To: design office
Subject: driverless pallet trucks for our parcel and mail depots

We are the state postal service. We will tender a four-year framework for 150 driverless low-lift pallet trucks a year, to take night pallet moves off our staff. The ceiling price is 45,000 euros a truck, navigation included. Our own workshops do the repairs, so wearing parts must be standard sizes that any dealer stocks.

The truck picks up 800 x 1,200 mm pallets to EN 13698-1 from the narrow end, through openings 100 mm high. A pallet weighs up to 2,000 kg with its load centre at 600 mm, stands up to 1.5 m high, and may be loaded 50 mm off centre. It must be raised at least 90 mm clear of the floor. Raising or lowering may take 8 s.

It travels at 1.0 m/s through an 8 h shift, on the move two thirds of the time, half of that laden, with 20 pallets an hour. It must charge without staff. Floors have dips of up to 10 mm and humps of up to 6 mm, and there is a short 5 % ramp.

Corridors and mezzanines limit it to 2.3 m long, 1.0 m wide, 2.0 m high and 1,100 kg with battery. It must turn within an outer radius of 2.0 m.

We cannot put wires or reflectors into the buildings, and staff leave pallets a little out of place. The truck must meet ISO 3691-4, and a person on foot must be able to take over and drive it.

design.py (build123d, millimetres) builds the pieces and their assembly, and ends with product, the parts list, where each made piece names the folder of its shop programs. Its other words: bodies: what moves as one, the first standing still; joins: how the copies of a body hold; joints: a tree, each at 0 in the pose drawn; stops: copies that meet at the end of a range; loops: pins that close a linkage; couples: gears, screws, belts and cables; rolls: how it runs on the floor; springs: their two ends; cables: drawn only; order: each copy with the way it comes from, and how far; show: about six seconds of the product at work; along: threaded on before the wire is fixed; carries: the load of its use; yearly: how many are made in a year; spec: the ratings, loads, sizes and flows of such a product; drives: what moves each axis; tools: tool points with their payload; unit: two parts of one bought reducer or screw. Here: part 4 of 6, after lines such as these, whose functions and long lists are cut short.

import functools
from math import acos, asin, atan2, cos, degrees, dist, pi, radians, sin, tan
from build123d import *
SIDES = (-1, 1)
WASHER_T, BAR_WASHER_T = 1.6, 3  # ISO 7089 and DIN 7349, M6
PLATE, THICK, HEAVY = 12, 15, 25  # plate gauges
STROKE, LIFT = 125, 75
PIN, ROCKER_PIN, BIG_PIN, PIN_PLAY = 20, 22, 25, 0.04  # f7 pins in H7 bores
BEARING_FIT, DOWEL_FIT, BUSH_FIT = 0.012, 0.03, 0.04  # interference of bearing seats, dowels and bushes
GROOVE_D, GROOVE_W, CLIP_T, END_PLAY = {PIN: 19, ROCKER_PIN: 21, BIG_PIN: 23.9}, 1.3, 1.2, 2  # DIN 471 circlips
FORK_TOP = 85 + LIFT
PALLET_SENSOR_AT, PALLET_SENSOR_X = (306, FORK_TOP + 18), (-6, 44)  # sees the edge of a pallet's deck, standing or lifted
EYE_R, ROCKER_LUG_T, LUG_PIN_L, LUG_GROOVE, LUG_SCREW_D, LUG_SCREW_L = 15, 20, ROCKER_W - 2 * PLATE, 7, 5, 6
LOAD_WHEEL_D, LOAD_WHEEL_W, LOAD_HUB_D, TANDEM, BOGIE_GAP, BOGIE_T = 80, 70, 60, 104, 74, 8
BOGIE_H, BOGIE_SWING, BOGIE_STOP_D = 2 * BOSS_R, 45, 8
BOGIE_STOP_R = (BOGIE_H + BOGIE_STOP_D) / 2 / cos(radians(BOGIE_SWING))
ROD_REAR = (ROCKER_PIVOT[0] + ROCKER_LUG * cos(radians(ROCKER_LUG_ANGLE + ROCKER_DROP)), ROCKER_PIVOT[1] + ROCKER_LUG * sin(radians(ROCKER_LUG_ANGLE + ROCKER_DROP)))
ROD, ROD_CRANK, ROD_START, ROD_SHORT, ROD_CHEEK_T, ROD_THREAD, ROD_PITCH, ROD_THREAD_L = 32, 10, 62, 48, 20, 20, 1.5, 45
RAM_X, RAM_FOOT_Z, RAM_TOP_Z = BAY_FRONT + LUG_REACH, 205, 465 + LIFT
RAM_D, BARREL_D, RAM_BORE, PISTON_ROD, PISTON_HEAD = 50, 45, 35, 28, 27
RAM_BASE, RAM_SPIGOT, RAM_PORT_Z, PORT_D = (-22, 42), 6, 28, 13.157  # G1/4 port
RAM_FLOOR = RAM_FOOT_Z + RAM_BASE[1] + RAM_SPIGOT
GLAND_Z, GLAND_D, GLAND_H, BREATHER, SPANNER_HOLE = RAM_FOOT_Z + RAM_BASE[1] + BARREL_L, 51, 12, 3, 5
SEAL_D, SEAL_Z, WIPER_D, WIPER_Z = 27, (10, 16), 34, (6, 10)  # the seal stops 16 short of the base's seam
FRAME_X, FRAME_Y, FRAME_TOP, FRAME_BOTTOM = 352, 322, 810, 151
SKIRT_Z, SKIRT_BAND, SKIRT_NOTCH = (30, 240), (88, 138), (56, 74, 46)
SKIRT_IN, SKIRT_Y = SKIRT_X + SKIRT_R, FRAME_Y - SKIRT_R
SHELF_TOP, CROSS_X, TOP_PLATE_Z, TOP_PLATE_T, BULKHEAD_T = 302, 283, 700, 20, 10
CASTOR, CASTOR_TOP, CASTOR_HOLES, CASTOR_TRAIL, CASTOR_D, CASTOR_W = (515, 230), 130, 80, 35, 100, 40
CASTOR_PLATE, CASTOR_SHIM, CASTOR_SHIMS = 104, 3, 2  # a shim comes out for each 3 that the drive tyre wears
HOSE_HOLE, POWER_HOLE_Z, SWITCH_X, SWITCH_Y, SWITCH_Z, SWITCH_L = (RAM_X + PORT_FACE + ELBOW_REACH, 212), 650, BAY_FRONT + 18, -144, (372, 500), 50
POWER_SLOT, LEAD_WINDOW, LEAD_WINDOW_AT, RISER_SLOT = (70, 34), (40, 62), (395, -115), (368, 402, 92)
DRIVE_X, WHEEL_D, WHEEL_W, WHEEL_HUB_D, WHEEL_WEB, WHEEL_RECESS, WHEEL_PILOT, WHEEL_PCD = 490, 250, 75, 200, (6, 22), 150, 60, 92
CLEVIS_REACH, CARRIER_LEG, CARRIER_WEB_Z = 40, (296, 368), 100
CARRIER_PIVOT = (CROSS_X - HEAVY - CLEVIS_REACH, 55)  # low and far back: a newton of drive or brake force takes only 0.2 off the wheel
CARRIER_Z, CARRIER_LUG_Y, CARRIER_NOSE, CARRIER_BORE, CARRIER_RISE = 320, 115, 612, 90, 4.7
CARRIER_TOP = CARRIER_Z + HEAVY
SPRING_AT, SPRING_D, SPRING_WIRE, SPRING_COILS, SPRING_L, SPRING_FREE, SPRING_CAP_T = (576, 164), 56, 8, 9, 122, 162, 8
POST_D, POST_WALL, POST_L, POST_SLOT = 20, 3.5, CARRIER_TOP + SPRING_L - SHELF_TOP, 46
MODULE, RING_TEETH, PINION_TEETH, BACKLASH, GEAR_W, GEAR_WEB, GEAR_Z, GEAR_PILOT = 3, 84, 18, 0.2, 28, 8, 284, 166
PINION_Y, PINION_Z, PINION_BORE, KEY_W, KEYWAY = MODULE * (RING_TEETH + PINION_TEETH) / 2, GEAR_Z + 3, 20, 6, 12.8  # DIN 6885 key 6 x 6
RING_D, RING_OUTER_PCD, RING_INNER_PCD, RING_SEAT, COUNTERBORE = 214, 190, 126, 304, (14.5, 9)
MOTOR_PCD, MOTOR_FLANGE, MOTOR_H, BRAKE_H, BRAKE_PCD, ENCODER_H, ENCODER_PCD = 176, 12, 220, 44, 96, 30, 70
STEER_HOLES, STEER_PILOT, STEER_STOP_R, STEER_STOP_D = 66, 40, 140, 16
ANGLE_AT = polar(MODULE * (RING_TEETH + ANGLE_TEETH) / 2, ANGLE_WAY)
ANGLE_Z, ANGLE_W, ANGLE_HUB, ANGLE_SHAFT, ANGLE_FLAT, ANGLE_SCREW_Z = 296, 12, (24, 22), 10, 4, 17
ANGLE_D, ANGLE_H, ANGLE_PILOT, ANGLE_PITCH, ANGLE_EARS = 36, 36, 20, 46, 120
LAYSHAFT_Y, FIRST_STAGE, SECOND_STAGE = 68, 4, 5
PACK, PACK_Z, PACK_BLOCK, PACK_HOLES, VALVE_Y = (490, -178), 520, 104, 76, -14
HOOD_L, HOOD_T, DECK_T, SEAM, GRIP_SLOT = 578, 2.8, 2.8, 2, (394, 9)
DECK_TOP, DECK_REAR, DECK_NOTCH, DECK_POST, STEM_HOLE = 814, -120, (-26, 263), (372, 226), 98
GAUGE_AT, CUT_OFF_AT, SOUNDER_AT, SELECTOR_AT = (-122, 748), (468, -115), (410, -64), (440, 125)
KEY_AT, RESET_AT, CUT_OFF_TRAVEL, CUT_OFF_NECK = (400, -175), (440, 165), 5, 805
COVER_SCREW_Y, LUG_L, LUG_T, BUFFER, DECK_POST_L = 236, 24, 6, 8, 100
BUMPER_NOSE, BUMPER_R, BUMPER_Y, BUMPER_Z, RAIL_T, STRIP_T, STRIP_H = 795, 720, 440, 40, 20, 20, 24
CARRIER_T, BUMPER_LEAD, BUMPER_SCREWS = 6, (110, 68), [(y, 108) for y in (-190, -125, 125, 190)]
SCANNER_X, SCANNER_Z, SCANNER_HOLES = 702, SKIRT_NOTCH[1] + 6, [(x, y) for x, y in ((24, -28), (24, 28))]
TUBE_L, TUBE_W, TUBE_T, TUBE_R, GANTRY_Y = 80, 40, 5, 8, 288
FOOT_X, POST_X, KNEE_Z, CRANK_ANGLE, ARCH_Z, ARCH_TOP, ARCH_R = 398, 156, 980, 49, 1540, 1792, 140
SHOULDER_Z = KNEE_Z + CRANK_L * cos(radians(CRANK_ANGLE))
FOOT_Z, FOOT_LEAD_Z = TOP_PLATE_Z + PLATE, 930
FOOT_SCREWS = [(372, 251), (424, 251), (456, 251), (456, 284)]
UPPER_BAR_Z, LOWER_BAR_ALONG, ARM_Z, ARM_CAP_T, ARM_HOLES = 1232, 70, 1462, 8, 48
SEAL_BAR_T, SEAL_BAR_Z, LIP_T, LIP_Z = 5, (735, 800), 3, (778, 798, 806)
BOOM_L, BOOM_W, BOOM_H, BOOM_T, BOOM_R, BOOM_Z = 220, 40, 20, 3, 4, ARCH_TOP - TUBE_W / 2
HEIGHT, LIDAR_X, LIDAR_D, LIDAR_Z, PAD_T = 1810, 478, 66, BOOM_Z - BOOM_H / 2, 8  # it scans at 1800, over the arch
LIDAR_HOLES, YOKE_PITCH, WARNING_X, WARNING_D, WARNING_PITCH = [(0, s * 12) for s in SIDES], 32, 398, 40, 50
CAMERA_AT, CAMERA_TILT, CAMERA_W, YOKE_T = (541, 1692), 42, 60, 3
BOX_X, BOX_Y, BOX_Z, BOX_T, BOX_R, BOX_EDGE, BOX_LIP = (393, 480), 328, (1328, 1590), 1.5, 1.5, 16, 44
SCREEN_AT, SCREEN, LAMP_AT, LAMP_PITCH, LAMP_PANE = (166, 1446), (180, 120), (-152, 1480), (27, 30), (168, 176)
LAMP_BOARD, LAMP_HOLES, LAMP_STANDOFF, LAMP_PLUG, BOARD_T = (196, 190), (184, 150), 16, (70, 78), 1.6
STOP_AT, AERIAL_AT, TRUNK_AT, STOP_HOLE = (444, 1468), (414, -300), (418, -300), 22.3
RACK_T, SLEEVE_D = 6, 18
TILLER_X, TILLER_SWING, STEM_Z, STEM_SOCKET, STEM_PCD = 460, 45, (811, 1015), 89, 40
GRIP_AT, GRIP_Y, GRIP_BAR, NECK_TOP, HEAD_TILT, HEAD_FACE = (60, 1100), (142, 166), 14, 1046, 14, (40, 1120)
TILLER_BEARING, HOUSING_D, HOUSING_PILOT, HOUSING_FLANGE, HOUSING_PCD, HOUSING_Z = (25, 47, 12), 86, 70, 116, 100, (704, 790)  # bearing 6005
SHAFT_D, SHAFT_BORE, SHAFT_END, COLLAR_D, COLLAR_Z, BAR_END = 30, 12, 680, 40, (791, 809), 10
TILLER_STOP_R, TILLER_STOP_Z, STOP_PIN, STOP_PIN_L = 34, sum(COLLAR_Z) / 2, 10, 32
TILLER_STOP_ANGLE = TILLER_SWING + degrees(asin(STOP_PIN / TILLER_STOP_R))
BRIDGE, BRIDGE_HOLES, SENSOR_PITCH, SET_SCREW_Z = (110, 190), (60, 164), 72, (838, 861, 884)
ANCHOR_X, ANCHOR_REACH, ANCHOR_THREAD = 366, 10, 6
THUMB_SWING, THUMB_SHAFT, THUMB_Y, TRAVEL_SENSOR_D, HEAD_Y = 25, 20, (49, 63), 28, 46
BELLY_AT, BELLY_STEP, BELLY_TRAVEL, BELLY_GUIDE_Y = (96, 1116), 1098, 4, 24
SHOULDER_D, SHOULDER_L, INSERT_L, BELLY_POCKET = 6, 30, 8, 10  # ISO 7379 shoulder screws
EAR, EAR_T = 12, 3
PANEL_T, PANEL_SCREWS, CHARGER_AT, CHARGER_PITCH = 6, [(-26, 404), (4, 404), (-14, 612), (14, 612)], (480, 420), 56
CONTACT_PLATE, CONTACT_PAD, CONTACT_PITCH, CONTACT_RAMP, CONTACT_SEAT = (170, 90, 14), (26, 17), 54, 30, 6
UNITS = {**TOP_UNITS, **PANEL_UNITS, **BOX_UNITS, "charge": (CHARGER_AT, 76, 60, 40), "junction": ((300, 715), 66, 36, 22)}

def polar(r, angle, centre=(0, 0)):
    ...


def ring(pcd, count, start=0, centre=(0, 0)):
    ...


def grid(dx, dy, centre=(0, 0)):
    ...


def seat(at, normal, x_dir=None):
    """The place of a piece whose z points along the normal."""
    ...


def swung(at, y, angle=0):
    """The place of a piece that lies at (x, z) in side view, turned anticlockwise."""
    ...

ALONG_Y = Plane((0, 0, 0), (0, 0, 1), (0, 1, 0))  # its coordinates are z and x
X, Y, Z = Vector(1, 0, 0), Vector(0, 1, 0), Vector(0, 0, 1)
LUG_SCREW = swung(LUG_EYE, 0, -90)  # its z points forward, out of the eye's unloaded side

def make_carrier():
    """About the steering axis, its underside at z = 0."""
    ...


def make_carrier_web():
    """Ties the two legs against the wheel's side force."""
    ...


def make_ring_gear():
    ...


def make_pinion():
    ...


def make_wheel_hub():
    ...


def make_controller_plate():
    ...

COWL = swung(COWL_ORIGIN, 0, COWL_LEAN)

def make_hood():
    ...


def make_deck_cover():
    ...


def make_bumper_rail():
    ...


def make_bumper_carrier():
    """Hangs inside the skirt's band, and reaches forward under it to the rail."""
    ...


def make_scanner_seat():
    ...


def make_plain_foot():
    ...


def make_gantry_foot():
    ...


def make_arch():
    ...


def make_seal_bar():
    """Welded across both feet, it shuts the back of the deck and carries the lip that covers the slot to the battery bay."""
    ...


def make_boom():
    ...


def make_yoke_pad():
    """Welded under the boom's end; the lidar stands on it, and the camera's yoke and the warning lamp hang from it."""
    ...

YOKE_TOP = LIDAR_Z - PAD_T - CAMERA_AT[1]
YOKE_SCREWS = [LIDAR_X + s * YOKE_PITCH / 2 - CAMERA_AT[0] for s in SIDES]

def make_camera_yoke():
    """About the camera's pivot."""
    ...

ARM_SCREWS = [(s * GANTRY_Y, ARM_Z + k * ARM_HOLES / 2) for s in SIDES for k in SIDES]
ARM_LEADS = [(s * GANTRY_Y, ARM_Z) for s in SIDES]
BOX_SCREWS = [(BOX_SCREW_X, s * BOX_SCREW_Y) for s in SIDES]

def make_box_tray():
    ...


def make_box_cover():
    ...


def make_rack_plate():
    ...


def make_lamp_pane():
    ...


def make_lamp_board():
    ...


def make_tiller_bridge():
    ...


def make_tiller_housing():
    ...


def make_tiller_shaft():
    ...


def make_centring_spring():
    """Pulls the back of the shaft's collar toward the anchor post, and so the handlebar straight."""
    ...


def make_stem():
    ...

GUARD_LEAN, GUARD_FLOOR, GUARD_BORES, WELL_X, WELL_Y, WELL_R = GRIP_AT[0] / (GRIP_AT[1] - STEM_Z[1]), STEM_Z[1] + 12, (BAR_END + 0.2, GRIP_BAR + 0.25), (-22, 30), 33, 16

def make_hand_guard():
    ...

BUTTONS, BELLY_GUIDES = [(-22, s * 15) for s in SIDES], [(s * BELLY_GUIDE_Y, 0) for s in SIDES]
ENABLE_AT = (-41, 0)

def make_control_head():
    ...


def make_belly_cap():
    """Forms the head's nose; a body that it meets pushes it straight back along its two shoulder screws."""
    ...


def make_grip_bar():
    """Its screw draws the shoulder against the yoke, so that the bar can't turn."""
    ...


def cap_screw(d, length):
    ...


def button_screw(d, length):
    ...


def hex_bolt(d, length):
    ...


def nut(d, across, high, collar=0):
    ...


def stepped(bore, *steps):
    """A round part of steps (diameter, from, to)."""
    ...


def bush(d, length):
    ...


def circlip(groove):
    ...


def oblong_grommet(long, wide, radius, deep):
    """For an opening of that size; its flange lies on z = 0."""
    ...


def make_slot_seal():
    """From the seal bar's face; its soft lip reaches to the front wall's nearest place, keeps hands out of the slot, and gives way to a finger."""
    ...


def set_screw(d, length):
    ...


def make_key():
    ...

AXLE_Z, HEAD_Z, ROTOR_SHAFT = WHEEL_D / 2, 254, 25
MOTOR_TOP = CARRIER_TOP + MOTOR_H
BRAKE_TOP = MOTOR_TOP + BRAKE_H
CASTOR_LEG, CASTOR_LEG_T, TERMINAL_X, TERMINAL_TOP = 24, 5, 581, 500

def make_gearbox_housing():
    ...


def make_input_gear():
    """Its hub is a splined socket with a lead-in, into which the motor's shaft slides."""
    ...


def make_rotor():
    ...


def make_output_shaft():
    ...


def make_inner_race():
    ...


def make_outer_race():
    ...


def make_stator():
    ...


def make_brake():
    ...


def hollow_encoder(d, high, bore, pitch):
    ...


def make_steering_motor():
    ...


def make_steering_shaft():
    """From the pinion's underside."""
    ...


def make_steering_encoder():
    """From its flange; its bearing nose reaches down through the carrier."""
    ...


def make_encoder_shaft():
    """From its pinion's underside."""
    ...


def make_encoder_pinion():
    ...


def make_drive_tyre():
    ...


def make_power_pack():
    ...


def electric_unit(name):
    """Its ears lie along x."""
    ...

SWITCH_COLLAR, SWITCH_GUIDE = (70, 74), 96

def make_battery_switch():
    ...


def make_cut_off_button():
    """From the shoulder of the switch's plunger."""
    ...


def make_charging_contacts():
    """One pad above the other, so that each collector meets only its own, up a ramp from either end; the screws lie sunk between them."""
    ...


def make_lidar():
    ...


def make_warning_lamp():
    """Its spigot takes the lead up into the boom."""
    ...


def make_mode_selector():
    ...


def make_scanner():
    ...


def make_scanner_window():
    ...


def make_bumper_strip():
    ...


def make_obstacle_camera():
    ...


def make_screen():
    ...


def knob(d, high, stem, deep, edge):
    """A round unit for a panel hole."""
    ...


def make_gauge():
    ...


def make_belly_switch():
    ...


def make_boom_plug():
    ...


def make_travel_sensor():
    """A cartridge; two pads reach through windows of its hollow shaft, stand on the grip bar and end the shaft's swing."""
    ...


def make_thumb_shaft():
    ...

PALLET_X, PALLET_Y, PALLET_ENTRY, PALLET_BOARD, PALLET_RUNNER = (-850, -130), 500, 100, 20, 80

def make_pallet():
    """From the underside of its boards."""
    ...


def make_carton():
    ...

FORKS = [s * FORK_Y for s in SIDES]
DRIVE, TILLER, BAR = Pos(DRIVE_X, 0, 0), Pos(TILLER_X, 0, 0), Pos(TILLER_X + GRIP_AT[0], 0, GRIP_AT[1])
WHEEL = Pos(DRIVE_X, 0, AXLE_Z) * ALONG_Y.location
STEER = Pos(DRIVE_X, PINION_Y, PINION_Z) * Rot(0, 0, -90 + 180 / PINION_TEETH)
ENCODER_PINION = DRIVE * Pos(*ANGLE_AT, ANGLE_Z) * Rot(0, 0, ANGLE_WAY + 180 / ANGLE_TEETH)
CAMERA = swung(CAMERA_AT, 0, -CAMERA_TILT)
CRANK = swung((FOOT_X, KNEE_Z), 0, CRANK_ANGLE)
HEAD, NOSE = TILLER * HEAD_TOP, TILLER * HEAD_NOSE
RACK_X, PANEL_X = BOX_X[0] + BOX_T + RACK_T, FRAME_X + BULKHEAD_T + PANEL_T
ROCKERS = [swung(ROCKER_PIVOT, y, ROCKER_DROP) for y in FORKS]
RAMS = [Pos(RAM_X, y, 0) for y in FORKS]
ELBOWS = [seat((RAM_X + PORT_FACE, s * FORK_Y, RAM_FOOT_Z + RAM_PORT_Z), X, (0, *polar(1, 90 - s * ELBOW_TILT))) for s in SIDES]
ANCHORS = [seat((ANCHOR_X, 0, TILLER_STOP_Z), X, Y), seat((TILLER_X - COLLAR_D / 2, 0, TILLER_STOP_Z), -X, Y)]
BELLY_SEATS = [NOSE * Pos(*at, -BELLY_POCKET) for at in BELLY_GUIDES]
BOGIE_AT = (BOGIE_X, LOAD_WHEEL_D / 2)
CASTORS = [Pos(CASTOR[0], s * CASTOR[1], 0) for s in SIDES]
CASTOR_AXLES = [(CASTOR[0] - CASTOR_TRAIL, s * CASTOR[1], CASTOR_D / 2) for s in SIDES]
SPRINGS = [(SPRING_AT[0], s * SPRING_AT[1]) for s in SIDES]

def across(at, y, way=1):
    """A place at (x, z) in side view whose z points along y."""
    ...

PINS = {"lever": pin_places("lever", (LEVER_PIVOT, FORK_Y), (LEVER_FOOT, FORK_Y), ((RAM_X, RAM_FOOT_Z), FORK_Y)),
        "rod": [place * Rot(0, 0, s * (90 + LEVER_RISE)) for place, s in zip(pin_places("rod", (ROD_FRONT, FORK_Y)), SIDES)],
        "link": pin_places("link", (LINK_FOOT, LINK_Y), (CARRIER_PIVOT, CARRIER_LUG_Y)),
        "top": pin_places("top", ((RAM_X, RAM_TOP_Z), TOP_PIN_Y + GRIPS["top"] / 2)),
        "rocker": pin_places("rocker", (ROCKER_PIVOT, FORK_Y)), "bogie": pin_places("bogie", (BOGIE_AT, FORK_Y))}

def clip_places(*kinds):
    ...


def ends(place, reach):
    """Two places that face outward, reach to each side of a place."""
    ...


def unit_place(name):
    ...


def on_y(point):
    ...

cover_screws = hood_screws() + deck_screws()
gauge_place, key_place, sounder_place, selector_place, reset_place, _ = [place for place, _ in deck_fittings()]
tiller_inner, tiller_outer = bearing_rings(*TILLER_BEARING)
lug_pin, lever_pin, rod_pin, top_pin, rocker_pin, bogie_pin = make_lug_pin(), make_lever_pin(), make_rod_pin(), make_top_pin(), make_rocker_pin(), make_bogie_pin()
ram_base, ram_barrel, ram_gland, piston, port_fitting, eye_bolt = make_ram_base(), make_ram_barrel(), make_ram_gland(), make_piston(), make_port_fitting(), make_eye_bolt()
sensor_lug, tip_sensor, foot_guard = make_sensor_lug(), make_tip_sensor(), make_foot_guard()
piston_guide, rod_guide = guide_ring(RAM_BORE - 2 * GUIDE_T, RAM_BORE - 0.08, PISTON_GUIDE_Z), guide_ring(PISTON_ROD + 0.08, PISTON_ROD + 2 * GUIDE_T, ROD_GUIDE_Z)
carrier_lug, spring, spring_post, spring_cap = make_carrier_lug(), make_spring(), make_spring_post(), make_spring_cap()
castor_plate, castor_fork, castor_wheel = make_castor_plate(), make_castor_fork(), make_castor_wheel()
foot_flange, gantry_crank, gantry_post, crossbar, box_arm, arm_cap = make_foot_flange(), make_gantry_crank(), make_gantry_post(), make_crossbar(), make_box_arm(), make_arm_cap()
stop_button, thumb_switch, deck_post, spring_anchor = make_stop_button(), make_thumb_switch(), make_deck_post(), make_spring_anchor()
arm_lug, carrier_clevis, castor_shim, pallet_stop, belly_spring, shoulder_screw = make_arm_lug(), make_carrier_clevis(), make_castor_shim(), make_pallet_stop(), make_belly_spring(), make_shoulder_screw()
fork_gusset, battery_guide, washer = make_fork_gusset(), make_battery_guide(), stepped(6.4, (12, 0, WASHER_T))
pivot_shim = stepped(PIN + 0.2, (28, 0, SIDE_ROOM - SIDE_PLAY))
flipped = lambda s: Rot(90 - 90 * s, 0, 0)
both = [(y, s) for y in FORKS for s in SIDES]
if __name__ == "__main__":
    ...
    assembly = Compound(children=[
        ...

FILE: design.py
        *[place * top_pin for place in PINS["top"]],  # Top pin
        *[place * bogie_pin for place in PINS["bogie"]],  # Bogie pin
        *[place * circlip(GROOVE_D[BIG_PIN]) for place in clip_places("lever", "rod")],  # Large circlip
        *[place * circlip(GROOVE_D[ROCKER_PIN]) for place in clip_places("rocker")],  # Rocker circlip
        *[place * circlip(GROOVE_D[PIN]) for place in clip_places("link", "top", "bogie")],  # Circlip
        *[across(ROD_REAR, y) * lug_pin for y in FORKS],  # Lug pin
        *[place * LUG_SCREW * Pos(0, 0, GROOVE_D[PIN] / 2 + LUG_SCREW_L) * set_screw(LUG_SCREW_D, LUG_SCREW_L) for place in ROCKERS],  # Lug screw
        *[across(polar(BOGIE_STOP_R, 90, BOGIE_AT), y + s * BOGIE_GAP / 2, s) * stepped(0, (BOGIE_STOP_D, 0, 24)) for y, s in both],  # Bogie stop

        *[place * Pos(0, 0, RAM_FOOT_Z) * ram_base for place in RAMS],  # Ram base
        *[place * Pos(0, 0, RAM_FOOT_Z + RAM_BASE[1]) * ram_barrel for place in RAMS],  # Ram barrel
        *[place * Pos(0, 0, GLAND_Z) * ram_gland for place in RAMS],  # Ram gland
        *[place * Pos(0, 0, RAM_FLOOR + LIFT) * piston for place in RAMS],  # Piston
        *[place * Pos(0, 0, RAM_FLOOR + LIFT) * stepped(SEAL_D, (RAM_BORE + 1.2, SEAL_Z[0] + 0.2, SEAL_Z[1])) for place in RAMS],  # Piston seal
        *[place * Pos(0, 0, RAM_FLOOR + LIFT) * piston_guide for place in RAMS],  # Piston guide
        *[place * Pos(0, 0, GLAND_Z) * rod_guide for place in RAMS],  # Rod guide
        *[place * Pos(0, 0, GLAND_Z) * stepped(PISTON_ROD - 0.8, (WIPER_D, WIPER_Z[0], WIPER_Z[1] - 0.8)) for place in RAMS],  # Wiper
        *[place * port_fitting for place in ELBOWS],  # Port fitting
        *[Pos(HOSE_HOLE[0], s * HOSE_HOLE[1], SHELF_TOP) * stepped(21, (26.6, -HEAVY, 0), (32, 0, 2)) for s in SIDES],  # Hose grommet
        Pos(*PACK, PACK_Z) * make_power_pack(),  # Power pack-1
        *[seat((PACK[0] + 49, PACK[1] + s * PACK_HOLES / 2, PACK_Z), X) * cap_screw(8, 110) for s in SIDES],  # Pack screw
        *[seat((SWITCH_X, SWITCH_Y, z), X) * stepped(0, (18, 0, SWITCH_L)) for z in SWITCH_Z],  # Lift switch
        *[place * nut(18, 24, 4) for place in (*[seat((FRAME_X + BULKHEAD_T, SWITCH_Y, z), X, Z) for z in SWITCH_Z], seat((0, *PALLET_SENSOR_AT), -X, Z))],  # Switch nut

        DRIVE * Pos(0, 0, CARRIER_Z) * make_carrier(),  # Carrier-1
        *[swung(CARRIER_PIVOT, s * CARRIER_LUG_Y) * carrier_lug for s in SIDES],  # Carrier lug
        *[across(CARRIER_PIVOT, s * CARRIER_LUG_Y) * bush(PIN, HEAVY) for s in SIDES],  # Carrier bush
        Pos(CARRIER_LEG[0] + 8, 0, 0) * make_carrier_web(),  # Carrier web-1
        *[place * pivot_shim for s in SIDES for place in ends(across(CARRIER_PIVOT, s * CARRIER_LUG_Y), HEAVY / 2)],  # Carrier shim
        *[Pos(*at, CARRIER_TOP) * spring for at in SPRINGS],  # Spring
        *[Pos(*at, SHELF_TOP) * spring_post for at in SPRINGS],  # Spring post
        *[Pos(*at, SHELF_TOP + POST_L) * spring_cap for at in SPRINGS],  # Spring cap

        *[Pos(*at, SHELF_TOP + POST_L + SPRING_CAP_T) * cap_screw(12, 200) for at in SPRINGS],  # Spring bolt
        DRIVE * Pos(-STEER_STOP_R, 0, CARRIER_TOP - 85) * stepped(0, (STEER_STOP_D, 0, 80)),  # Steering stop-1
        DRIVE * make_inner_race(),  # Inner race-1
        DRIVE * make_outer_race(),  # Outer race-1
        DRIVE * Pos(0, 0, GEAR_Z) * make_ring_gear(),  # Ring gear-1
        *[DRIVE * Pos(*at, CARRIER_TOP - COUNTERBORE[1]) * cap_screw(8, 30) for at in ring(RING_INNER_PCD, 8, 22.5)],  # Inner race screw
        *[DRIVE * Pos(*at, RING_SEAT) * cap_screw(8, 30) for at in ring(RING_OUTER_PCD, 8, 22.5)],  # Outer race screw
        DRIVE * make_gearbox_housing(),  # Gearbox housing-1
        DRIVE * make_input_gear(),  # Input gear-1
        DRIVE * Pos(0, LAYSHAFT_Y, 0) * stepped(0, (25, 168, 199.9), (20, 199.9, 278.9), (108, 257.1, 269)),  # Layshaft-1
        WHEEL * make_output_shaft(),  # Output shaft-1
        WHEEL * make_wheel_hub(),  # Wheel hub-1
        WHEEL * make_drive_tyre(),  # Drive tyre-1
        *[WHEEL * seat((*at, WHEEL_WEB[0]), -Z) * hex_bolt(12, 30) for at in ring(WHEEL_PCD, 5)],  # Wheel bolt
        DRIVE * make_stator(),  # Traction stator-1
        DRIVE * make_rotor(),  # Traction rotor-1
        *[DRIVE * Pos(*at, CARRIER_TOP + MOTOR_FLANGE) * cap_screw(8, 30) for at in ring(MOTOR_PCD, 4, 45)],  # Motor screw
        DRIVE * Pos(0, 0, MOTOR_TOP) * make_brake(),  # Brake-1
        DRIVE * Pos(0, 0, MOTOR_TOP) * stepped(ROTOR_SHAFT, (82, 0.2, 8.8)),  # Brake disc-1
        *[DRIVE * Pos(*at, BRAKE_TOP) * cap_screw(6, 55) for at in ring(BRAKE_PCD, 3, 60)],  # Brake screw
        DRIVE * Pos(0, 0, BRAKE_TOP) * hollow_encoder(58, ENCODER_H, 20.1, ENCODER_PCD),  # Motor encoder-1
        DRIVE * Pos(0, 0, BRAKE_TOP) * stepped(12, (20, 2, 24)),  # Motor encoder hub-1
        *[DRIVE * Pos(*at, BRAKE_TOP + 3) * cap_screw(4, 10) for at in ring(ENCODER_PCD, 2, 90)],  # Encoder screw
        Pos(DRIVE_X, PINION_Y, CARRIER_TOP) * make_steering_motor(),  # Steering motor-1
        STEER * make_steering_shaft(),  # Steering shaft-1
        STEER * make_pinion(),  # Pinion-1
        STEER * make_key(),  # Key-1
        STEER * Pos(0, 0, -GROOVE_W + 0.05) * circlip(GROOVE_D[PIN]),  # Pinion circlip-1
        *[Pos(*at, CARRIER_TOP + 10) * cap_screw(6, 20) for at in grid(STEER_HOLES, STEER_HOLES, (DRIVE_X, PINION_Y))],  # Steering motor screw
        DRIVE * Pos(*ANGLE_AT, CARRIER_TOP) * make_steering_encoder(),  # Steering encoder-1
        ENCODER_PINION * make_encoder_shaft(),  # Encoder shaft-1
        ENCODER_PINION * make_encoder_pinion(),  # Encoder pinion-1
        ENCODER_PINION * seat((ANGLE_FLAT + 8, 0, ANGLE_SCREW_Z), X) * set_screw(5, 8),  # Pinion screw-1
        *[DRIVE * Pos(*at, CARRIER_TOP + EAR_T) * cap_screw(4, 10) for at in ring(ANGLE_PITCH, 2, ANGLE_EARS, ANGLE_AT)],  # Steering encoder screw

        *[place * Pos(0, 0, CASTOR_TOP + k * CASTOR_SHIM) * castor_shim for place in CASTORS for k in range(CASTOR_SHIMS)],  # Castor shim
        *[place * castor_plate for place in CASTORS],  # Castor plate
        *[place * castor_fork for place in CASTORS],  # Castor fork
        *[on_y(at) * castor_wheel for at in CASTOR_AXLES],  # Castor wheel
        *[place * stepped(12.1, (18, 0, CASTOR_LEG - 2)) for at in CASTOR_AXLES for place in ends(on_y(at), 0)],  # Castor bush
        *[place * stepped(12.2, (76, 0, 2)) for at in CASTOR_AXLES for place in ends(on_y(at), CASTOR_LEG - 2)],  # Thread guard
        *[across(at[::2], at[1] - s * (CASTOR_LEG + CASTOR_LEG_T), -s) * hex_bolt(12, 75) for at, s in zip(CASTOR_AXLES, SIDES)],  # Castor axle
        *[across(at[::2], at[1] + s * (CASTOR_LEG + CASTOR_LEG_T), s) * nut(12, 18, 10.8, 14.4) for at, s in zip(CASTOR_AXLES, SIDES)],  # Castor nut
        *[place * seat((*at, CASTOR_TOP - 6), -Z) * cap_screw(10, 25) for place in CASTORS for at in grid(CASTOR_HOLES, CASTOR_HOLES)],  # Castor screw

        seat((FRAME_X + BULKHEAD_T, 0, POWER_HOLE_Z), X, Y) * oblong_grommet(*POWER_SLOT, POWER_SLOT[1] / 2 - 0.1, BULKHEAD_T),  # Slot grommet-1
        seat((*LEAD_WINDOW_AT, TOP_PLATE_Z - TOP_PLATE_T), -Z, X) * oblong_grommet(*LEAD_WINDOW, 10, TOP_PLATE_T),  # Window grommet-1
        Pos(PANEL_X - PANEL_T, 0, 0) * make_controller_plate(),  # Controller plate-1
        *[seat((PANEL_X, *at), X) * cap_screw(6, 16) for at in PANEL_SCREWS],  # Plate screw
        unit_place("traction") * electric_unit("traction"),  # Traction controller-1
        unit_place("switch") * make_battery_switch(),  # Battery switch-1
        unit_place("switch") * stepped(0, (12, *SWITCH_COLLAR), (8, SWITCH_COLLAR[1], CUT_OFF_NECK - TOP_PLATE_Z), (6, SWITCH_GUIDE, CUT_OFF_NECK - TOP_PLATE_Z + 12)),  # Switch plunger-1
        unit_place("fuse") * electric_unit("fuse"),  # Main fuse-1
        unit_place("contactor") * electric_unit("contactor"),  # Contactor-1
        unit_place("precharge") * electric_unit("precharge"),  # Precharge unit-1
        unit_place("junction") * electric_unit("junction"),  # Junction box-1
        unit_place("steering") * electric_unit("steering"),  # Steering controller-1
        unit_place("hub") * electric_unit("hub"),  # Vehicle module-1
        unit_place("converter") * electric_unit("converter"),  # Converter-1
        unit_place("computer") * electric_unit("computer"),  # Computer-1
        unit_place("safety") * electric_unit("safety"),  # Safety controller-1
        unit_place("radio") * electric_unit("radio"),  # Radio-1
        unit_place("charge") * electric_unit("charge"),  # Charge guard-1
        *[unit_place(name) * Pos(s * (size[1] + EAR) / 2, 0, EAR_T) * cap_screw(5, 8) for name, size in UNITS.items() for s in SIDES],  # Unit screw
        seat((CHARGER_AT[0], FRAME_Y, CHARGER_AT[1]), Y, X) * make_charging_contacts(),  # Charging contacts-1
        *[across((CHARGER_AT[0] + s * CHARGER_PITCH / 2, CHARGER_AT[1]), FRAME_Y + CONTACT_SEAT) * cap_screw(6, 16) for s in SIDES],  # Contact screw

        COWL * make_hood(),  # Hood-1
        COWL * make_deck_cover(),  # Deck cover-1
        *[place * washer for place in cover_screws],  # Cover washer
        *[place * Pos(0, 0, WASHER_T) * button_screw(6, 20) for place in cover_screws],  # Cover screw
        *[place * stepped(6, (16, -HOOD_T - BUFFER, 0.3 - HOOD_T)) for place in cover_screws],  # Cover buffer
        *[Pos(DECK_POST[0], s * DECK_POST[1], TOP_PLATE_Z) * deck_post for s in SIDES],  # Deck post
        gauge_place * make_gauge(),  # Battery gauge-1
        Pos(*CUT_OFF_AT, CUT_OFF_NECK) * make_cut_off_button(),  # Cut-off button-1
        key_place * knob(28, 4, 22, 24, 2),  # Key switch-1
        sounder_place * knob(62, 52, 22, 16, 27),  # Sounder-1
        selector_place * make_mode_selector(),  # Mode selector-1
        reset_place * knob(28, 4, 22, 24, 2),  # Reset button-1
        gauge_place * Pos(0, 0, -DECK_T - 10.9) * stepped(50, (60, 0, 6)),  # Gauge ring-1
        *[place * Pos(0, 0, -DECK_T - 5.1) * nut(22, 27, 5) for place in (key_place, sounder_place, selector_place, reset_place)],  # Deck nut

        Pos(BUMPER_NOSE, 0, BUMPER_Z) * make_bumper_rail(),  # Bumper rail-1
        Pos(BUMPER_NOSE, 0, BUMPER_Z) * make_bumper_strip(),  # Bumper strip-1
        Location() * make_bumper_carrier(),  # Bumper carrier-1
        *[seat((SKIRT_IN - CARRIER_T, *at), -X) * cap_screw(8, 16) for at in BUMPER_SCREWS],  # Bumper screw
        seat((SKIRT_IN, *BUMPER_LEAD), X) * stepped(5, (9.3, -CARRIER_T, 0), (13, 0, 1.5)),  # Bumper grommet-1
        Pos(SCANNER_X, 0, SCANNER_Z) * make_scanner_seat(),  # Scanner seat-1
        Pos(SCANNER_X, 0, SCANNER_Z) * make_scanner(),  # Safety scanner-1
        Pos(SCANNER_X, 0, SCANNER_Z + 84) * make_scanner_window(),  # Scanner window-1
        *[seat((SCANNER_X + x, y, SKIRT_NOTCH[1]), -Z) * cap_screw(5, 14) for x, y in SCANNER_HOLES],  # Scanner screw

        *[Pos(0, 0, FOOT_Z - PLATE / 2) * flipped(s) * foot_flange for s in SIDES],  # Foot flange
        *[Pos(x, s * y, FOOT_Z) * cap_screw(10, 30) for s in SIDES for x, y in FOOT_SCREWS],  # Foot screw
        Pos(FOOT_X, -GANTRY_Y, FOOT_Z) * make_gantry_foot(),  # Gantry foot-1
        Pos(FOOT_X, GANTRY_Y, FOOT_Z) * make_plain_foot(),  # Plain foot-1
        *[Pos(FRAME_X, s * (GANTRY_Y + (TUBE_W + THICK) / 2), 0) * foot_guard for s in SIDES],  # Foot guard
        Pos(FOOT_X - TUBE_L / 2, 0, 0) * make_seal_bar(),  # Seal bar-1
        Pos(FOOT_X - TUBE_L / 2 - SEAL_BAR_T, 0, 0) * make_slot_seal(),  # Slot seal-1
        *[CRANK * Pos(0, s * GANTRY_Y, 0) * gantry_crank for s in SIDES],  # Gantry crank
        *[Pos(POST_X, s * GANTRY_Y, SHOULDER_Z) * gantry_post for s in SIDES],  # Gantry post
        Pos(POST_X, 0, ARCH_Z) * make_arch(),  # Arch-1
        CRANK * seat((0, TUBE_W / 2 - GANTRY_Y, LOWER_BAR_ALONG), Y, Z) * crossbar,  # Crossbar-1
        seat((POST_X, TUBE_W / 2 - GANTRY_Y, UPPER_BAR_Z), Y, Z) * crossbar,  # Crossbar-2
        *[seat((POST_X + TUBE_L / 2, s * GANTRY_Y, ARM_Z), X, Z) * box_arm for s in SIDES],  # Box arm
        *[seat((BOX_X[0] - ARM_CAP_T, s * GANTRY_Y, ARM_Z), X, Z) * arm_cap for s in SIDES],  # Arm cap
        seat((POST_X + TUBE_L / 2, 0, BOOM_Z), X, -Z) * make_boom(),  # Boom-1
        seat((POST_X + TUBE_L / 2 + BOOM_L, 0, BOOM_Z), X, -Z) * make_boom_plug(),  # Boom plug-1
        seat((POST_X + TUBE_L / 2, 0, BOOM_Z), X) * stepped(12, (14.4, -TUBE_T - 2, -0.2), (13.8, -0.2, 4)),  # Arch bush-1
        seat((FOOT_X, -GANTRY_Y - TUBE_W / 2, FOOT_LEAD_Z), -Y) * stepped(7, (20.6, -TUBE_T, 0), (25, 0, 2)),  # Foot grommet-1
        Pos(LIDAR_X, 0, LIDAR_Z - PAD_T) * make_yoke_pad(),  # Yoke pad-1
        Pos(LIDAR_X, 0, LIDAR_Z) * make_lidar(),  # Navigation lidar-1
        *[seat((LIDAR_X + x, y, LIDAR_Z - PAD_T), -Z) * cap_screw(4, 14) for x, y in LIDAR_HOLES],  # Lidar screw
        seat((WARNING_X, 0, LIDAR_Z - PAD_T), -Z, X) * make_warning_lamp(),  # Warning lamp-1
        *[seat((WARNING_X + s * WARNING_PITCH / 2, 0, LIDAR_Z - PAD_T - EAR_T), -Z) * cap_screw(4, 10) for s in SIDES],  # Lamp screw
        swung(CAMERA_AT, 0) * make_camera_yoke(),  # Camera yoke-1
        *[seat((CAMERA_AT[0] + x, 0, CAMERA_AT[1] + YOKE_TOP - YOKE_T), -Z) * button_screw(6, 10) for x in YOKE_SCREWS],  # Yoke screw
        CAMERA * make_obstacle_camera(),  # Obstacle camera-1
        *[across(CAMERA_AT, s * (CAMERA_W / 2 + YOKE_T), s) * button_screw(6, 12) for s in SIDES],  # Camera screw

        Location() * make_box_tray(),  # Box tray-1
        Location() * make_box_cover(),  # Box cover-1
        Pos(RACK_X - RACK_T, 0, 0) * make_rack_plate(),  # Rack plate-1
        *[seat((RACK_X, *at), X) * cap_screw(8, 16) for at in ARM_SCREWS],  # Arm screw
        *[seat((RACK_X, *at), X) * stepped(14, (SLEEVE_D + 0.3, POST_X + TUBE_L / 2 - TUBE_T - 2 - RACK_X, 0), (24, 0, 1.5)) for at in ARM_LEADS],  # Arm sleeve
        *[seat((*at, z - s * 2 * BOX_T), Z * -s) * stepped(4, (5.4, -0.9, 0), (7.9, 0, 2)) for z, s in zip(BOX_Z, SIDES) for at in BOX_SCREWS],  # Box nut
        *[seat((*at, z), Z * s) * button_screw(4, 8) for z, s in zip(BOX_Z, SIDES) for at in BOX_SCREWS],  # Box screw
        Pos(BOX_X[1], *SCREEN_AT) * make_screen(),  # Screen-1
        seat((BOX_X[1] - BOX_T - 3, *LAMP_AT), X, Y) * make_lamp_pane(),  # Lamp pane-1
        *[seat((BOX_X[1], *at), -X) * stepped(3, (4.2, 0, LAMP_STANDOFF)) for at in grid(*LAMP_HOLES, LAMP_AT)],  # Standoff
        seat((BOX_X[1] - LAMP_STANDOFF - BOARD_T, *LAMP_AT), X, Y) * make_lamp_board(),  # Lamp board-1
        *[seat((BOX_X[1] - LAMP_STANDOFF - BOARD_T, *at), -X) * button_screw(3, 6) for at in grid(*LAMP_HOLES, LAMP_AT)],  # Board screw
        *[across(STOP_AT, s * BOX_Y, s) * stop_button for s in SIDES],  # Emergency stop button
        *[across(STOP_AT, s * (BOX_Y - BOX_T), -s) * nut(22, 27, 5) for s in SIDES],  # Stop button nut
        Pos(*AERIAL_AT, BOX_Z[1] - BOX_T) * stepped(0, (10, -10, 0), (16, 0, 16), (11, 16, 150)),  # Aerial-1
        seat((*AERIAL_AT, BOX_Z[1] - 2 * BOX_T), -Z) * nut(10, 14, 4),  # Aerial nut-1
        seat((*TRUNK_AT, BOX_Z[0] + BOX_T), -Z) * stepped(16.5, (25, -9, 0), (33, 0, 8), (29, 8, 42)),  # Trunk gland-1
        Pos(*TRUNK_AT, BOX_Z[0] + 2 * BOX_T) * nut(25, 30, 5),  # Gland nut-1

        TILLER * Pos(0, 0, TOP_PLATE_Z) * make_tiller_bridge(),  # Tiller bridge-1
        *[TILLER * Pos(*at, FOOT_Z) * cap_screw(8, 30) for at in grid(*BRIDGE_HOLES)],  # Bridge screw
        TILLER * make_tiller_housing(),  # Tiller housing-1
        *[TILLER * Pos(*at, FOOT_Z + 10) * cap_screw(6, 20) for at in ring(HOUSING_PCD, 4, 45)],  # Housing screw
        *[TILLER * Pos(0, 0, z) * tiller_inner for z in (HOUSING_Z[0], HOUSING_Z[1] - TILLER_BEARING[2])],  # Tiller bearing inner
        *[TILLER * Pos(0, 0, z) * tiller_outer for z in (HOUSING_Z[0], HOUSING_Z[1] - TILLER_BEARING[2])],  # Tiller bearing outer
        TILLER * make_tiller_shaft(),  # Tiller shaft-1
        TILLER * Pos(0, 0, HOUSING_Z[0] - GROOVE_W + 0.05) * circlip(GROOVE_D[BIG_PIN]),  # Tiller circlip-1
        TILLER * seat((SHAFT_BORE / 2 + 1, 0, TILLER_STOP_Z), X) * stepped(0, (STOP_PIN, 0, STOP_PIN_L)),  # Tiller stop-1
        *[place * spring_anchor for place in ANCHORS],  # Spring anchor
        ANCHORS[0] * Pos(0, 0, ANCHOR_REACH) * make_centring_spring(),  # Centring spring-1
        *[TILLER * Pos(*polar(TILLER_STOP_R, s * TILLER_STOP_ANGLE), HOUSING_Z[1] - STOP_PIN_L / 2) * stepped(0, (STOP_PIN, 0, STOP_PIN_L)) for s in SIDES],  # Housing stop
        TILLER * seat((0, 0, TOP_PLATE_Z), -Z, X) * hollow_encoder(72, 18, 34.1, SENSOR_PITCH + 16),  # Tiller sensor-1
        TILLER * seat((0, 0, TOP_PLATE_Z), -Z, X) * stepped(TILLER_BEARING[0] + BEARING_FIT, (34, 1, 18)),  # Tiller sensor hub-1
        *[TILLER * seat((0, s * (SENSOR_PITCH + 16) / 2, TOP_PLATE_Z - 3), -Z) * cap_screw(4, 10) for s in SIDES],  # Sensor screw
        TILLER * make_stem(),  # Stem-1
        *[TILLER * seat((-SHAFT_D / 2 + 0.02 - 12, 0, z), -X) * set_screw(8, 12) for z in SET_SCREW_Z],  # Set screw
        TILLER * make_hand_guard(),  # Hand guard-1
        *[TILLER * Pos(*at, GUARD_FLOOR) * washer for at in ring(STEM_PCD, 3)],  # Guard washer
        *[TILLER * Pos(*at, GUARD_FLOOR + WASHER_T) * cap_screw(6, 25) for at in ring(STEM_PCD, 3)],  # Guard screw
        TILLER * make_control_head(),  # Control head-1
        BAR * Rot(90, 0, 0) * make_grip_bar(),  # Grip bar-1
        BAR * ALONG_Y.location * make_travel_sensor(),  # Travel sensor-1
        BAR * ALONG_Y.location * make_thumb_shaft(),  # Thumb shaft-1
        *[BAR * seat((0, s * THUMB_Y[0], 0), Y * s, X) * thumb_switch for s in SIDES],  # Thumb switch
        *[BAR * seat((0, s * (THUMB_Y[1] + 1), 0), Y * s) * stepped(GRIP_BAR - 0.5, (34, 0, GRIP_Y[0] - THUMB_Y[1] - 1)) for s in SIDES],  # Grip
        *[BAR * seat((0, s * GRIP_Y[1], 0), Y * s) * stepped(6.4, (17, 0, BAR_WASHER_T)) for s in SIDES],  # Bar washer
        *[BAR * seat((0, s * (GRIP_Y[1] + BAR_WASHER_T), 0), Y * s) * button_screw(6, 16) for s in SIDES],  # Bar screw
        *[HEAD * Pos(*at, 0) * stepped(0, (11.8, -12, 0), (12.8, -5.6, -4.1), (18, 0, 4)) for at in BUTTONS],  # Lift button
        HEAD * Pos(*ENABLE_AT, 0) * stepped(0, (11.8, -18, 0), (12.8, -5.6, -4.1), (18, 0, 7)),  # Enabling switch-1
        NOSE * make_belly_switch(),  # Belly switch-1
        NOSE * stepped(0, (9, -4, -2), (7.9, -2, BELLY_TRAVEL + 10)),  # Belly plunger-1
        NOSE * Pos(0, 0, BELLY_TRAVEL) * make_belly_cap(),  # Belly cap-1
        *[place * stepped(5, (6, -INSERT_L, 0)) for place in BELLY_SEATS],  # Belly insert
        *[place * belly_spring for place in BELLY_SEATS],  # Belly spring
        *[place * shoulder_screw for place in BELLY_SEATS],  # Belly screw

        Pos(0, 0, FORK_TOP) * make_pallet(),  # Pallet-1
        Pos(0, 0, FORK_TOP + PALLET_BOARD) * make_carton(),  # Carton-1
    ])


# The product

RED, BLACK, GREY, STEEL, ZINC = "#e8301c paint", "black paint", "#34383a plastic", "steel", "zinc steel"
S355, S235, C45, CRMO, ALLOY = "structural steel S355", "mild steel S235", "steel C45", "alloy steel 42CrMo4", "aluminium 6061-T6"
UP, DOWN, FORE, AFT, LEFT, RIGHT = [0, 0, 1], [0, 0, -1], [1, 0, 0], [-1, 0, 0], [0, 1, 0], [0, -1, 0]
HANDS, FEET = [(1, "right", -1), (2, "left", 1)], ["Gantry foot-1", "Plain foot-1"]
PITCH = {3: 0.5, 4: 0.7, 5: 0.8, 6: 1, 8: 1.25, 10: 1.5, 12: 1.75, 20: 2.5}


def made(material, finish, *names):
    return {name: {"folder": name.lower().replace(" ", "_"), "material": material, "finish": finish} for name in names}


def standard(code, *names):
    return {name: {"bought": code} for name in names}


def bought(what, grams, finish="black plastic", material="steel", **more):
    return {"bought": what, "grams": grams, "finish": finish, "material": material, **more}


def thread(d, start, end, male=False, pitch=None):
    return {"male": male, "d": d, "pitch": pitch or PITCH[d], "from": list(start), "to": list(end)}


def tapped(d, start, end, centres):
    return [thread(d, (*at, start), (*at, end)) for at in centres]


def each(name, first, last=None):
    """The copies from first to last, or the first so many."""
    return [f"{name}-{k}" for k in (range(first, last + 1) if last else range(1, first + 1))]


def lot(k, *names):
    """The copies of the k-th limb: a name stands for one a limb, (name, n) for n."""
    counted = [(name, 1) if isinstance(name, str) else name for name in names]
    return [copy for name, n in counted for copy in each(name, n * (k - 1) + 1, n * k)]


def unit_screws(*names):
    return [screw for name in names for screw in lot(list(UNITS).index(name) + 1, ("Unit screw", 2))]


def joined(how, piece, *others):
    return [[piece, other, how] for other in others]


def paired(how, pieces, others):
    return [[a, b, how] for a, b in zip(pieces, others)]


def xyz(at, y):
    return [at[0], y, at[1]]


def hinge(name, on, at, axis=LEFT, moves=None, **more):
    return {"name": name, "type": "hinge", "on": on, "moves": moves or name, "at": list(at), "axis": axis, **more}


def put(copies, way=None, travel=None):
    step = {"put": [copies] if isinstance(copies, str) else copies}
    return {**step, "from": list(way), "travel": travel} if travel else step


def steer(copies, *moves):
    """A step whose way out is several straight moves."""
    return {"put": [copies] if isinstance(copies, str) else copies, "path": [list(move) for move in moves]}


def group(name, *steps):
    return {"group": name, "steps": list(steps)}


def outward(place):
    return list(Plane(place).z_dir)


def pinned(pin, clip, side, length):
    """A pin from the inside, and its circlip from the outside."""
    return [put(pin, Y * -side, length + 8), put(clip, Y * side, 12)]


GEARBOX = "bevel wheel-drive gearbox 20:1, oil bath, taper roller bearings"
BALL_RING = "sealed four-point ball slewing bearing 214 x 76 x 25"
MOTOR = "three-phase traction motor 48 V 2 kW 12 N m, 26 N m peak"
BRAKE = "spring-applied brake 24 V 20 N m"
ENCODER = "hollow-shaft encoder 24 V with two separate outputs and clamp collar"
GEARMOTOR = "steering servo motor 48 V 300 W with planetary gear 40:1, 30 N m, and absolute encoder"
SWIVEL = "swivel castor 100 x 40, polyurethane, 450 kg"
LOAD_ROLLER = "pallet truck load wheel 80 x 70, polyurethane on steel, 600 kg, sold with its two bearings 6204"
ANGLE_SENSOR = "hollow-shaft angle encoder 24 V with clamp collar"
PLUNGER_SWITCH = "snap-in plunger switch 12 mm 24 V, spring return"
TRAVEL = "travel sensor 24 V with spring-centred hollow shaft, snap-in, with inputs for two buttons"
DISCONNECT = "emergency battery disconnect switch 48 V 150 A, push to break, with auxiliary contacts"
STEERING_ENCODER = "two-channel multiturn absolute safety encoder 24 V, 36 mm, shaft 10 with flat"
SCANNER = "safety laser scanner 24 V 4 W, 275 degrees, with switched fields"

pieces = {
    **made(S355, RED, "Frame side", "Contact side", "Cross plate", "Bulkhead", "Top plate", "Pack hanger", "Frame shelf", "Frame cheek", "Pivot lug", "Link hanger", "Castor seat", "Castor gusset", "Carrier clevis", "Anchor post",
           "Back wall", "Front wall", "Bay floor", "Bay side", "Bay cheek", "Fork", "Fork nose", "Fork tip", "Fork stiffener", "Fork gusset", "Battery guide", "Bay apron", "Pallet stop"),
    **made(S235, RED, "Skirt", "Cover lug", "Scanner seat", "Sensor lug"),
    **made(S355, BLACK, "Lever plate", "Lever hub", "Top link", "Push rod", "Rod cheek", "Pin keeper", "Rocker lug", "Rocker arm", "Rocker web", "Bogie plate", "Ram base", "Ram barrel", "Carrier", "Carrier lug", "Bumper rail",
           "Torsion tube", "Arm lug", "Carrier web"),
    **made(S235, BLACK, "Lid", "Bumper carrier", "Foot flange", "Gantry foot", "Plain foot", "Gantry crank", "Gantry post", "Arch", "Crossbar", "Box arm", "Arm cap", "Boom", "Yoke pad", "Seal bar", "Foot guard", "Camera yoke", "Box tray"),
    **made(S235, "#34383a paint", "Box cover"),
    **made(S235, ZINC, "Spring post", "Spring cap", "Tiller bridge", "Castor shim"),
    **made(S355, STEEL, "Wheel hub"),
    **made(CRMO, STEEL, "Lever pin", "Rocker pin", "Rod pin", "Link pin", "Lug pin", "Top pin", "Bogie pin", "Ring gear", "Pinion"),
    **made(C45, STEEL, "Load axle", "Tiller shaft", "Grip bar"),
    **made(C45, "chrome", "Piston"),
    **made("ductile iron", "blackened steel", "Ram gland"),
    **made("spring steel", "blackened steel", "Spring", "Centring spring", "Belly spring"),
    **made("aluminium 5052-H32", "aluminium", "Controller plate", "Rack plate"),
    **made(ALLOY, "aluminium", "Tiller housing"),
    **made(ALLOY, RED, "Stem"),
    **made("ABS", GREY, "Hood", "Deck cover"),
    **made("aluminium A356", RED, "Hand guard"),
    **made("PA12", RED, "Belly cap"),
    **made("PA12", BLACK, "Control head"),
    **made("acrylic", "#3c64b4 plastic", "Lamp pane"),
    **made("FR4", "green plastic", "Lamp board"),

    **standard("ISO4762 M4x10", "Encoder screw", "Sensor screw", "Steering encoder screw", "Lamp screw"),
    **standard("ISO4762 M4x14", "Lidar screw"),
    **standard("ISO4762 M4x16", "Tip screw"),
    **standard("ISO4762 M5x8", "Unit screw"),
    **standard("ISO4762 M5x14", "Scanner screw"),
    **standard("ISO4762 M6x16", "Pallet camera screw", "Plate screw", "Contact screw"),
    **standard("ISO4762 M6x20", "Steering motor screw", "Housing screw"),
    **standard("ISO4762 M6x25", "Guard screw"),
    **standard("ISO4762 M6x55", "Brake screw"),
    **standard("ISO4762 M8x16", "Bumper screw", "Arm screw"),
    **standard("ISO4762 M8x30", "Inner race screw", "Outer race screw", "Motor screw", "Bridge screw"),
    **standard("ISO4762 M8x110", "Pack screw"),
    **standard("ISO4762 M10x25", "Castor screw"),
    **standard("ISO4762 M10x30", "Foot screw"),
    **standard("ISO4762 M12x200", "Spring bolt"),
    **standard("ISO7380 M3x6", "Board screw"),
    **standard("ISO7380 M4x8", "Box screw"),
    **standard("ISO7380 M6x10", "Yoke screw"),
    **standard("ISO7380 M6x12", "Camera screw"),
    **standard("ISO7380 M6x16", "Bar screw"),
    **standard("ISO7380 M6x20", "Cover screw"),
    "Lid screw": {"bought": "ISO7380 M6x25", "finish": ZINC},
    **{name: {"bought": "ISO4017 M10x25", "finish": ZINC} for name in ("Clamp screw", "Heel screw")},
    **standard("ISO4017 M12x30", "Wheel bolt"),
    **standard("ISO4017 M12x75", "Castor axle"),
    **standard("ISO7040 M12", "Castor nut"),
    "Lock nut": bought("ISO 8675 thin nut M20 x 1.5", 36, ZINC, threads=[thread(ROD_THREAD, (0, 0, 0), (0, 0, 10), pitch=ROD_PITCH)]),
    **standard("ISO7089 M6", "Guard washer", "Lid washer"),
    "Cover washer": {"bought": "ISO7089 M6", "finish": "blackened steel"},
    **standard("ISO4026 M5x8", "Pinion screw"),
    **standard("ISO4026 M5x6", "Lug screw"),
    **standard("ISO4026 M8x12", "Set screw"),
    **standard("INSERT M5x8", "Belly insert"),
    "Belly screw": bought("ISO 7379 shoulder screw 6 x 30, M5", 10, "blackened steel", threads=[thread(5, (0, 0, -INSERT_L), (0, 0, 0), True)]),
    "Spring anchor": bought("spring anchor M6 with cross hole", 7, ZINC, threads=[thread(6, (0, 0, -ANCHOR_THREAD), (0, 0, 0), True)]),
    "Steering stop": bought("ISO 8734 hardened dowel 16 x 80", 126, STEEL, "bearing steel 100Cr6"),
    **{name: bought("ISO 8734 hardened dowel 10 x 32", 20, STEEL, "bearing steel 100Cr6") for name in ("Tiller stop", "Housing stop")},
    **standard("ISO2338 8x24", "Bogie stop"),
    **standard("CLINCH M6", "Lid nut"),
    **standard("CLINCH M4", "Box nut"),
    **standard("STANDOFF M3x16", "Standoff"),
    **standard("BEARING 6204", "Wheel bearing inner", "Wheel bearing outer"),  # come fitted in the load wheels, and are not ordered apart
    **standard("BEARING 6005", "Tiller bearing inner", "Tiller bearing outer"),
    **{name: bought("DIN 471 circlip 20 x 1.2", 1.3, "blackened steel", "spring steel", flexible=True) for name in ("Circlip", "Axle circlip", "Pinion circlip")},
    **{name: bought("DIN 471 circlip 25 x 1.2", 1.9, "blackened steel", "spring steel", flexible=True) for name in ("Large circlip", "Tiller circlip")},
    "Rocker circlip": bought("DIN 471 circlip 22 x 1.2", 1.5, "blackened steel", "spring steel", flexible=True),
    "Lever bush": bought("ISO 3547 wrapped PTFE-lined bush 25 x 28 x 20", 19, "bronze"),
    "Eye bush": bought("ISO 3547 wrapped PTFE-lined bush 25 x 28 x 30", 28, "bronze"),
    "Rocker bush": bought("ISO 3547 wrapped PTFE-lined bush 22 x 25 x 20", 17, "bronze"),
    **{name: bought("ISO 3547 wrapped PTFE-lined bush 20 x 23 x 25", 19, "bronze") for name in ("Link bush", "Carrier bush")},
    "Lug bush": bought("ISO 3547 wrapped PTFE-lined bush 20 x 23 x 20", 15, "bronze"),
    "Arm bush": bought("ISO 3547 flanged PTFE-lined bush 20 x 23 x 11.5", 12, "bronze"),
    "Bogie shim": bought("DIN 988 shim ring 20 x 28 x 1.5", 3.5, STEEL),
    "Bar washer": bought("DIN 7349 heavy washer M6", 4.6, ZINC),
    **{name: bought("DIN 988 support ring 20 x 28 x 2", 5, STEEL) for name in ("Wheel spacer", "Carrier shim", "Link shim")},

    "Rocker shim": bought("DIN 988 support ring 22 x 32 x 2", 6.6, STEEL),
    "Lever shim": bought("DIN 988 shim ring 25 x 35 x 1.5", 5.5, STEEL),
    "Load hub": bought(LOAD_ROLLER, 740, STEEL),
    "Load tyre": bought(LOAD_ROLLER, 180, "#d9822b plastic", "polyurethane"),
    "Drive tyre": bought("bonded polyurethane tread 250 x 75, 92 Shore A", 1600, "#3a3a3a plastic", "polyurethane"),
    "Eye bolt": bought("forged eye bolt M20 x 1.5 x 100, grade 8.8, eye 28 H7 x 30", 350, ZINC, threads=[thread(ROD_THREAD, (-100, 0, 0), (-22, 0, 0), True, ROD_PITCH)]),
    "Key": bought("DIN 6885 key 6 x 6 x 22", 6, STEEL),
    "Piston seal": bought("NBR piston seal 35 x 27 with back-up ring, 250 bar", 2.5, "black rubber", "rubber NBR"),
    "Piston guide": bought("slit piston guide ring 35 x 32 x 5.4", 1.2, material="POM", flexible=True),
    "Rod guide": bought("slit rod guide ring 28 x 31 x 9.5", 1.8, material="POM", flexible=True),
    "Wiper": bought("NBR wiper ring 28 x 34", 1.2, "black rubber", "rubber NBR"),
    "Port fitting": bought("adjustable hose elbow G1/4 with lock nut and seal", 105, ZINC, threads=[thread(PORT_D, (0, 0, -10), (0, 0, 0), True, 1.337)]),
    "Power pack": bought("hydraulic power pack 48 V 0.8 kW: gear pump 2.6 l/min, tank, check valve, relief 180 bar, lowering valve 24 V with pressure-compensated flow regulator 3 l/min", 11000, BLACK),
    "Lift switch": bought("inductive proximity switch M18 24 V, 12 mm range", 60, "nickel", "brass", threads=[thread(18, (0, 0, 0), (0, 0, SWITCH_L), True, 1)]),
    "Tip sensor": bought("laser time-of-flight sensor 24 V 1 W with two tested outputs, range 1 m", 30, material="aluminium"),
    "Pallet sensor": bought("photoelectric sensor M18 24 V with background suppression, set to 130", 60, "nickel", "brass", threads=[thread(18, *[(0, 0, x) for x in PALLET_SENSOR_X], True, 1)]),
    "Junction box": bought("passive sensor junction box 24 V, three ports", 80, material="PA6"),
    "Switch nut": bought("lock nut M18 x 1", 8, "nickel", "brass", threads=[thread(18, (0, 0, 0), (0, 0, 4), pitch=1)]),
    "Inner race": bought(BALL_RING, 2400, STEEL, threads=tapped(8, CARRIER_Z, 296, ring(RING_INNER_PCD, 8, 22.5))),
    "Outer race": bought(BALL_RING, 2800, STEEL),
    "Gearbox housing": bought(GEARBOX, 15000, BLACK, "cast iron", threads=tapped(8, GEAR_Z, 272, ring(RING_OUTER_PCD, 8, 22.5))),
    "Input gear": bought(GEARBOX, 250, STEEL),
    "Layshaft": bought(GEARBOX, 1200, STEEL),
    "Output shaft": bought(GEARBOX, 4000, STEEL, threads=tapped(12, WHEEL_WEB[1], 38, ring(WHEEL_PCD, 5))),
    "Traction stator": bought(MOTOR, 17000, "aluminium", threads=tapped(6, MOTOR_TOP, MOTOR_TOP - 14, ring(BRAKE_PCD, 3, 60))),
    "Traction rotor": bought(MOTOR, 8500, STEEL),
    "Brake": bought(BRAKE, 2500, ZINC, threads=tapped(4, BRAKE_H, BRAKE_H - 10, ring(ENCODER_PCD, 2, 90))),
    "Brake disc": bought(BRAKE, 200, STEEL),
    "Motor encoder": bought(ENCODER, 180, material="aluminium"),
    "Motor encoder hub": bought(ENCODER, 30, STEEL),
    "Steering motor": bought(GEARMOTOR, 4600, BLACK),
    "Steering shaft": bought(GEARMOTOR, 400, STEEL),
    "Steering encoder": bought(STEERING_ENCODER, 130, material="aluminium"),
    "Encoder shaft": bought(STEERING_ENCODER, 45, STEEL),
    "Encoder pinion": bought("stock spur gear module 3, 14 teeth, acetal, bore 10", 26, "white plastic", "POM", threads=[thread(5, (ANGLE_HUB[0] / 2, 0, ANGLE_SCREW_Z), (ANGLE_SHAFT / 2, 0, ANGLE_SCREW_Z))]),
    "Castor plate": bought(SWIVEL, 700, ZINC),
    "Castor fork": bought(SWIVEL, 700, ZINC),
    "Castor wheel": bought("castor wheel 100 x 40, polyurethane on iron", 900, "#d9822b plastic", "polyurethane"),
    "Castor bush": bought("castor axle bush 18 x 12 x 22", 24, STEEL),
    "Thread guard": bought("castor thread guard 76", 60, ZINC),
    "Battery": bought("lithium iron phosphate traction battery 48 V 120 Ah in steel case, with BMS, protection and thermistors", 72000, BLACK),
    "Battery plug": bought("keyed single-pole battery plug 48 V 160 A", 50, material="PA6"),
    "Traction controller": bought("AC traction controller 48 V 200 A with key input, safe torque off, pump and valve outputs and a fused 30 A steering feed, CAN", 1900, material="aluminium"),
    "Battery switch": bought(DISCONNECT, 380, material="PA6"),
    "Switch plunger": bought(DISCONNECT, 20, STEEL, threads=[thread(6, (0, 0, CUT_OFF_NECK - TOP_PLATE_Z + 12), (0, 0, CUT_OFF_NECK - TOP_PLATE_Z), True)]),
    "Main fuse": bought("fuse holder 48 V with 125 A main fuse and 10 A branch fuse", 160, material="PA6"),
    "Contactor": bought("main contactor 48 V 150 A with mirror contact, coil 24 V", 450, material="PA6"),
    "Precharge unit": bought("precharge unit 48 V: relay, 22 ohm 25 W resistor, and a voltage check that releases the contactor's coil", 60, material="PA6"),
    "Steering controller": bought("steering controller 48 V 25 A with key input and safe torque off, CAN", 480, material="aluminium"),
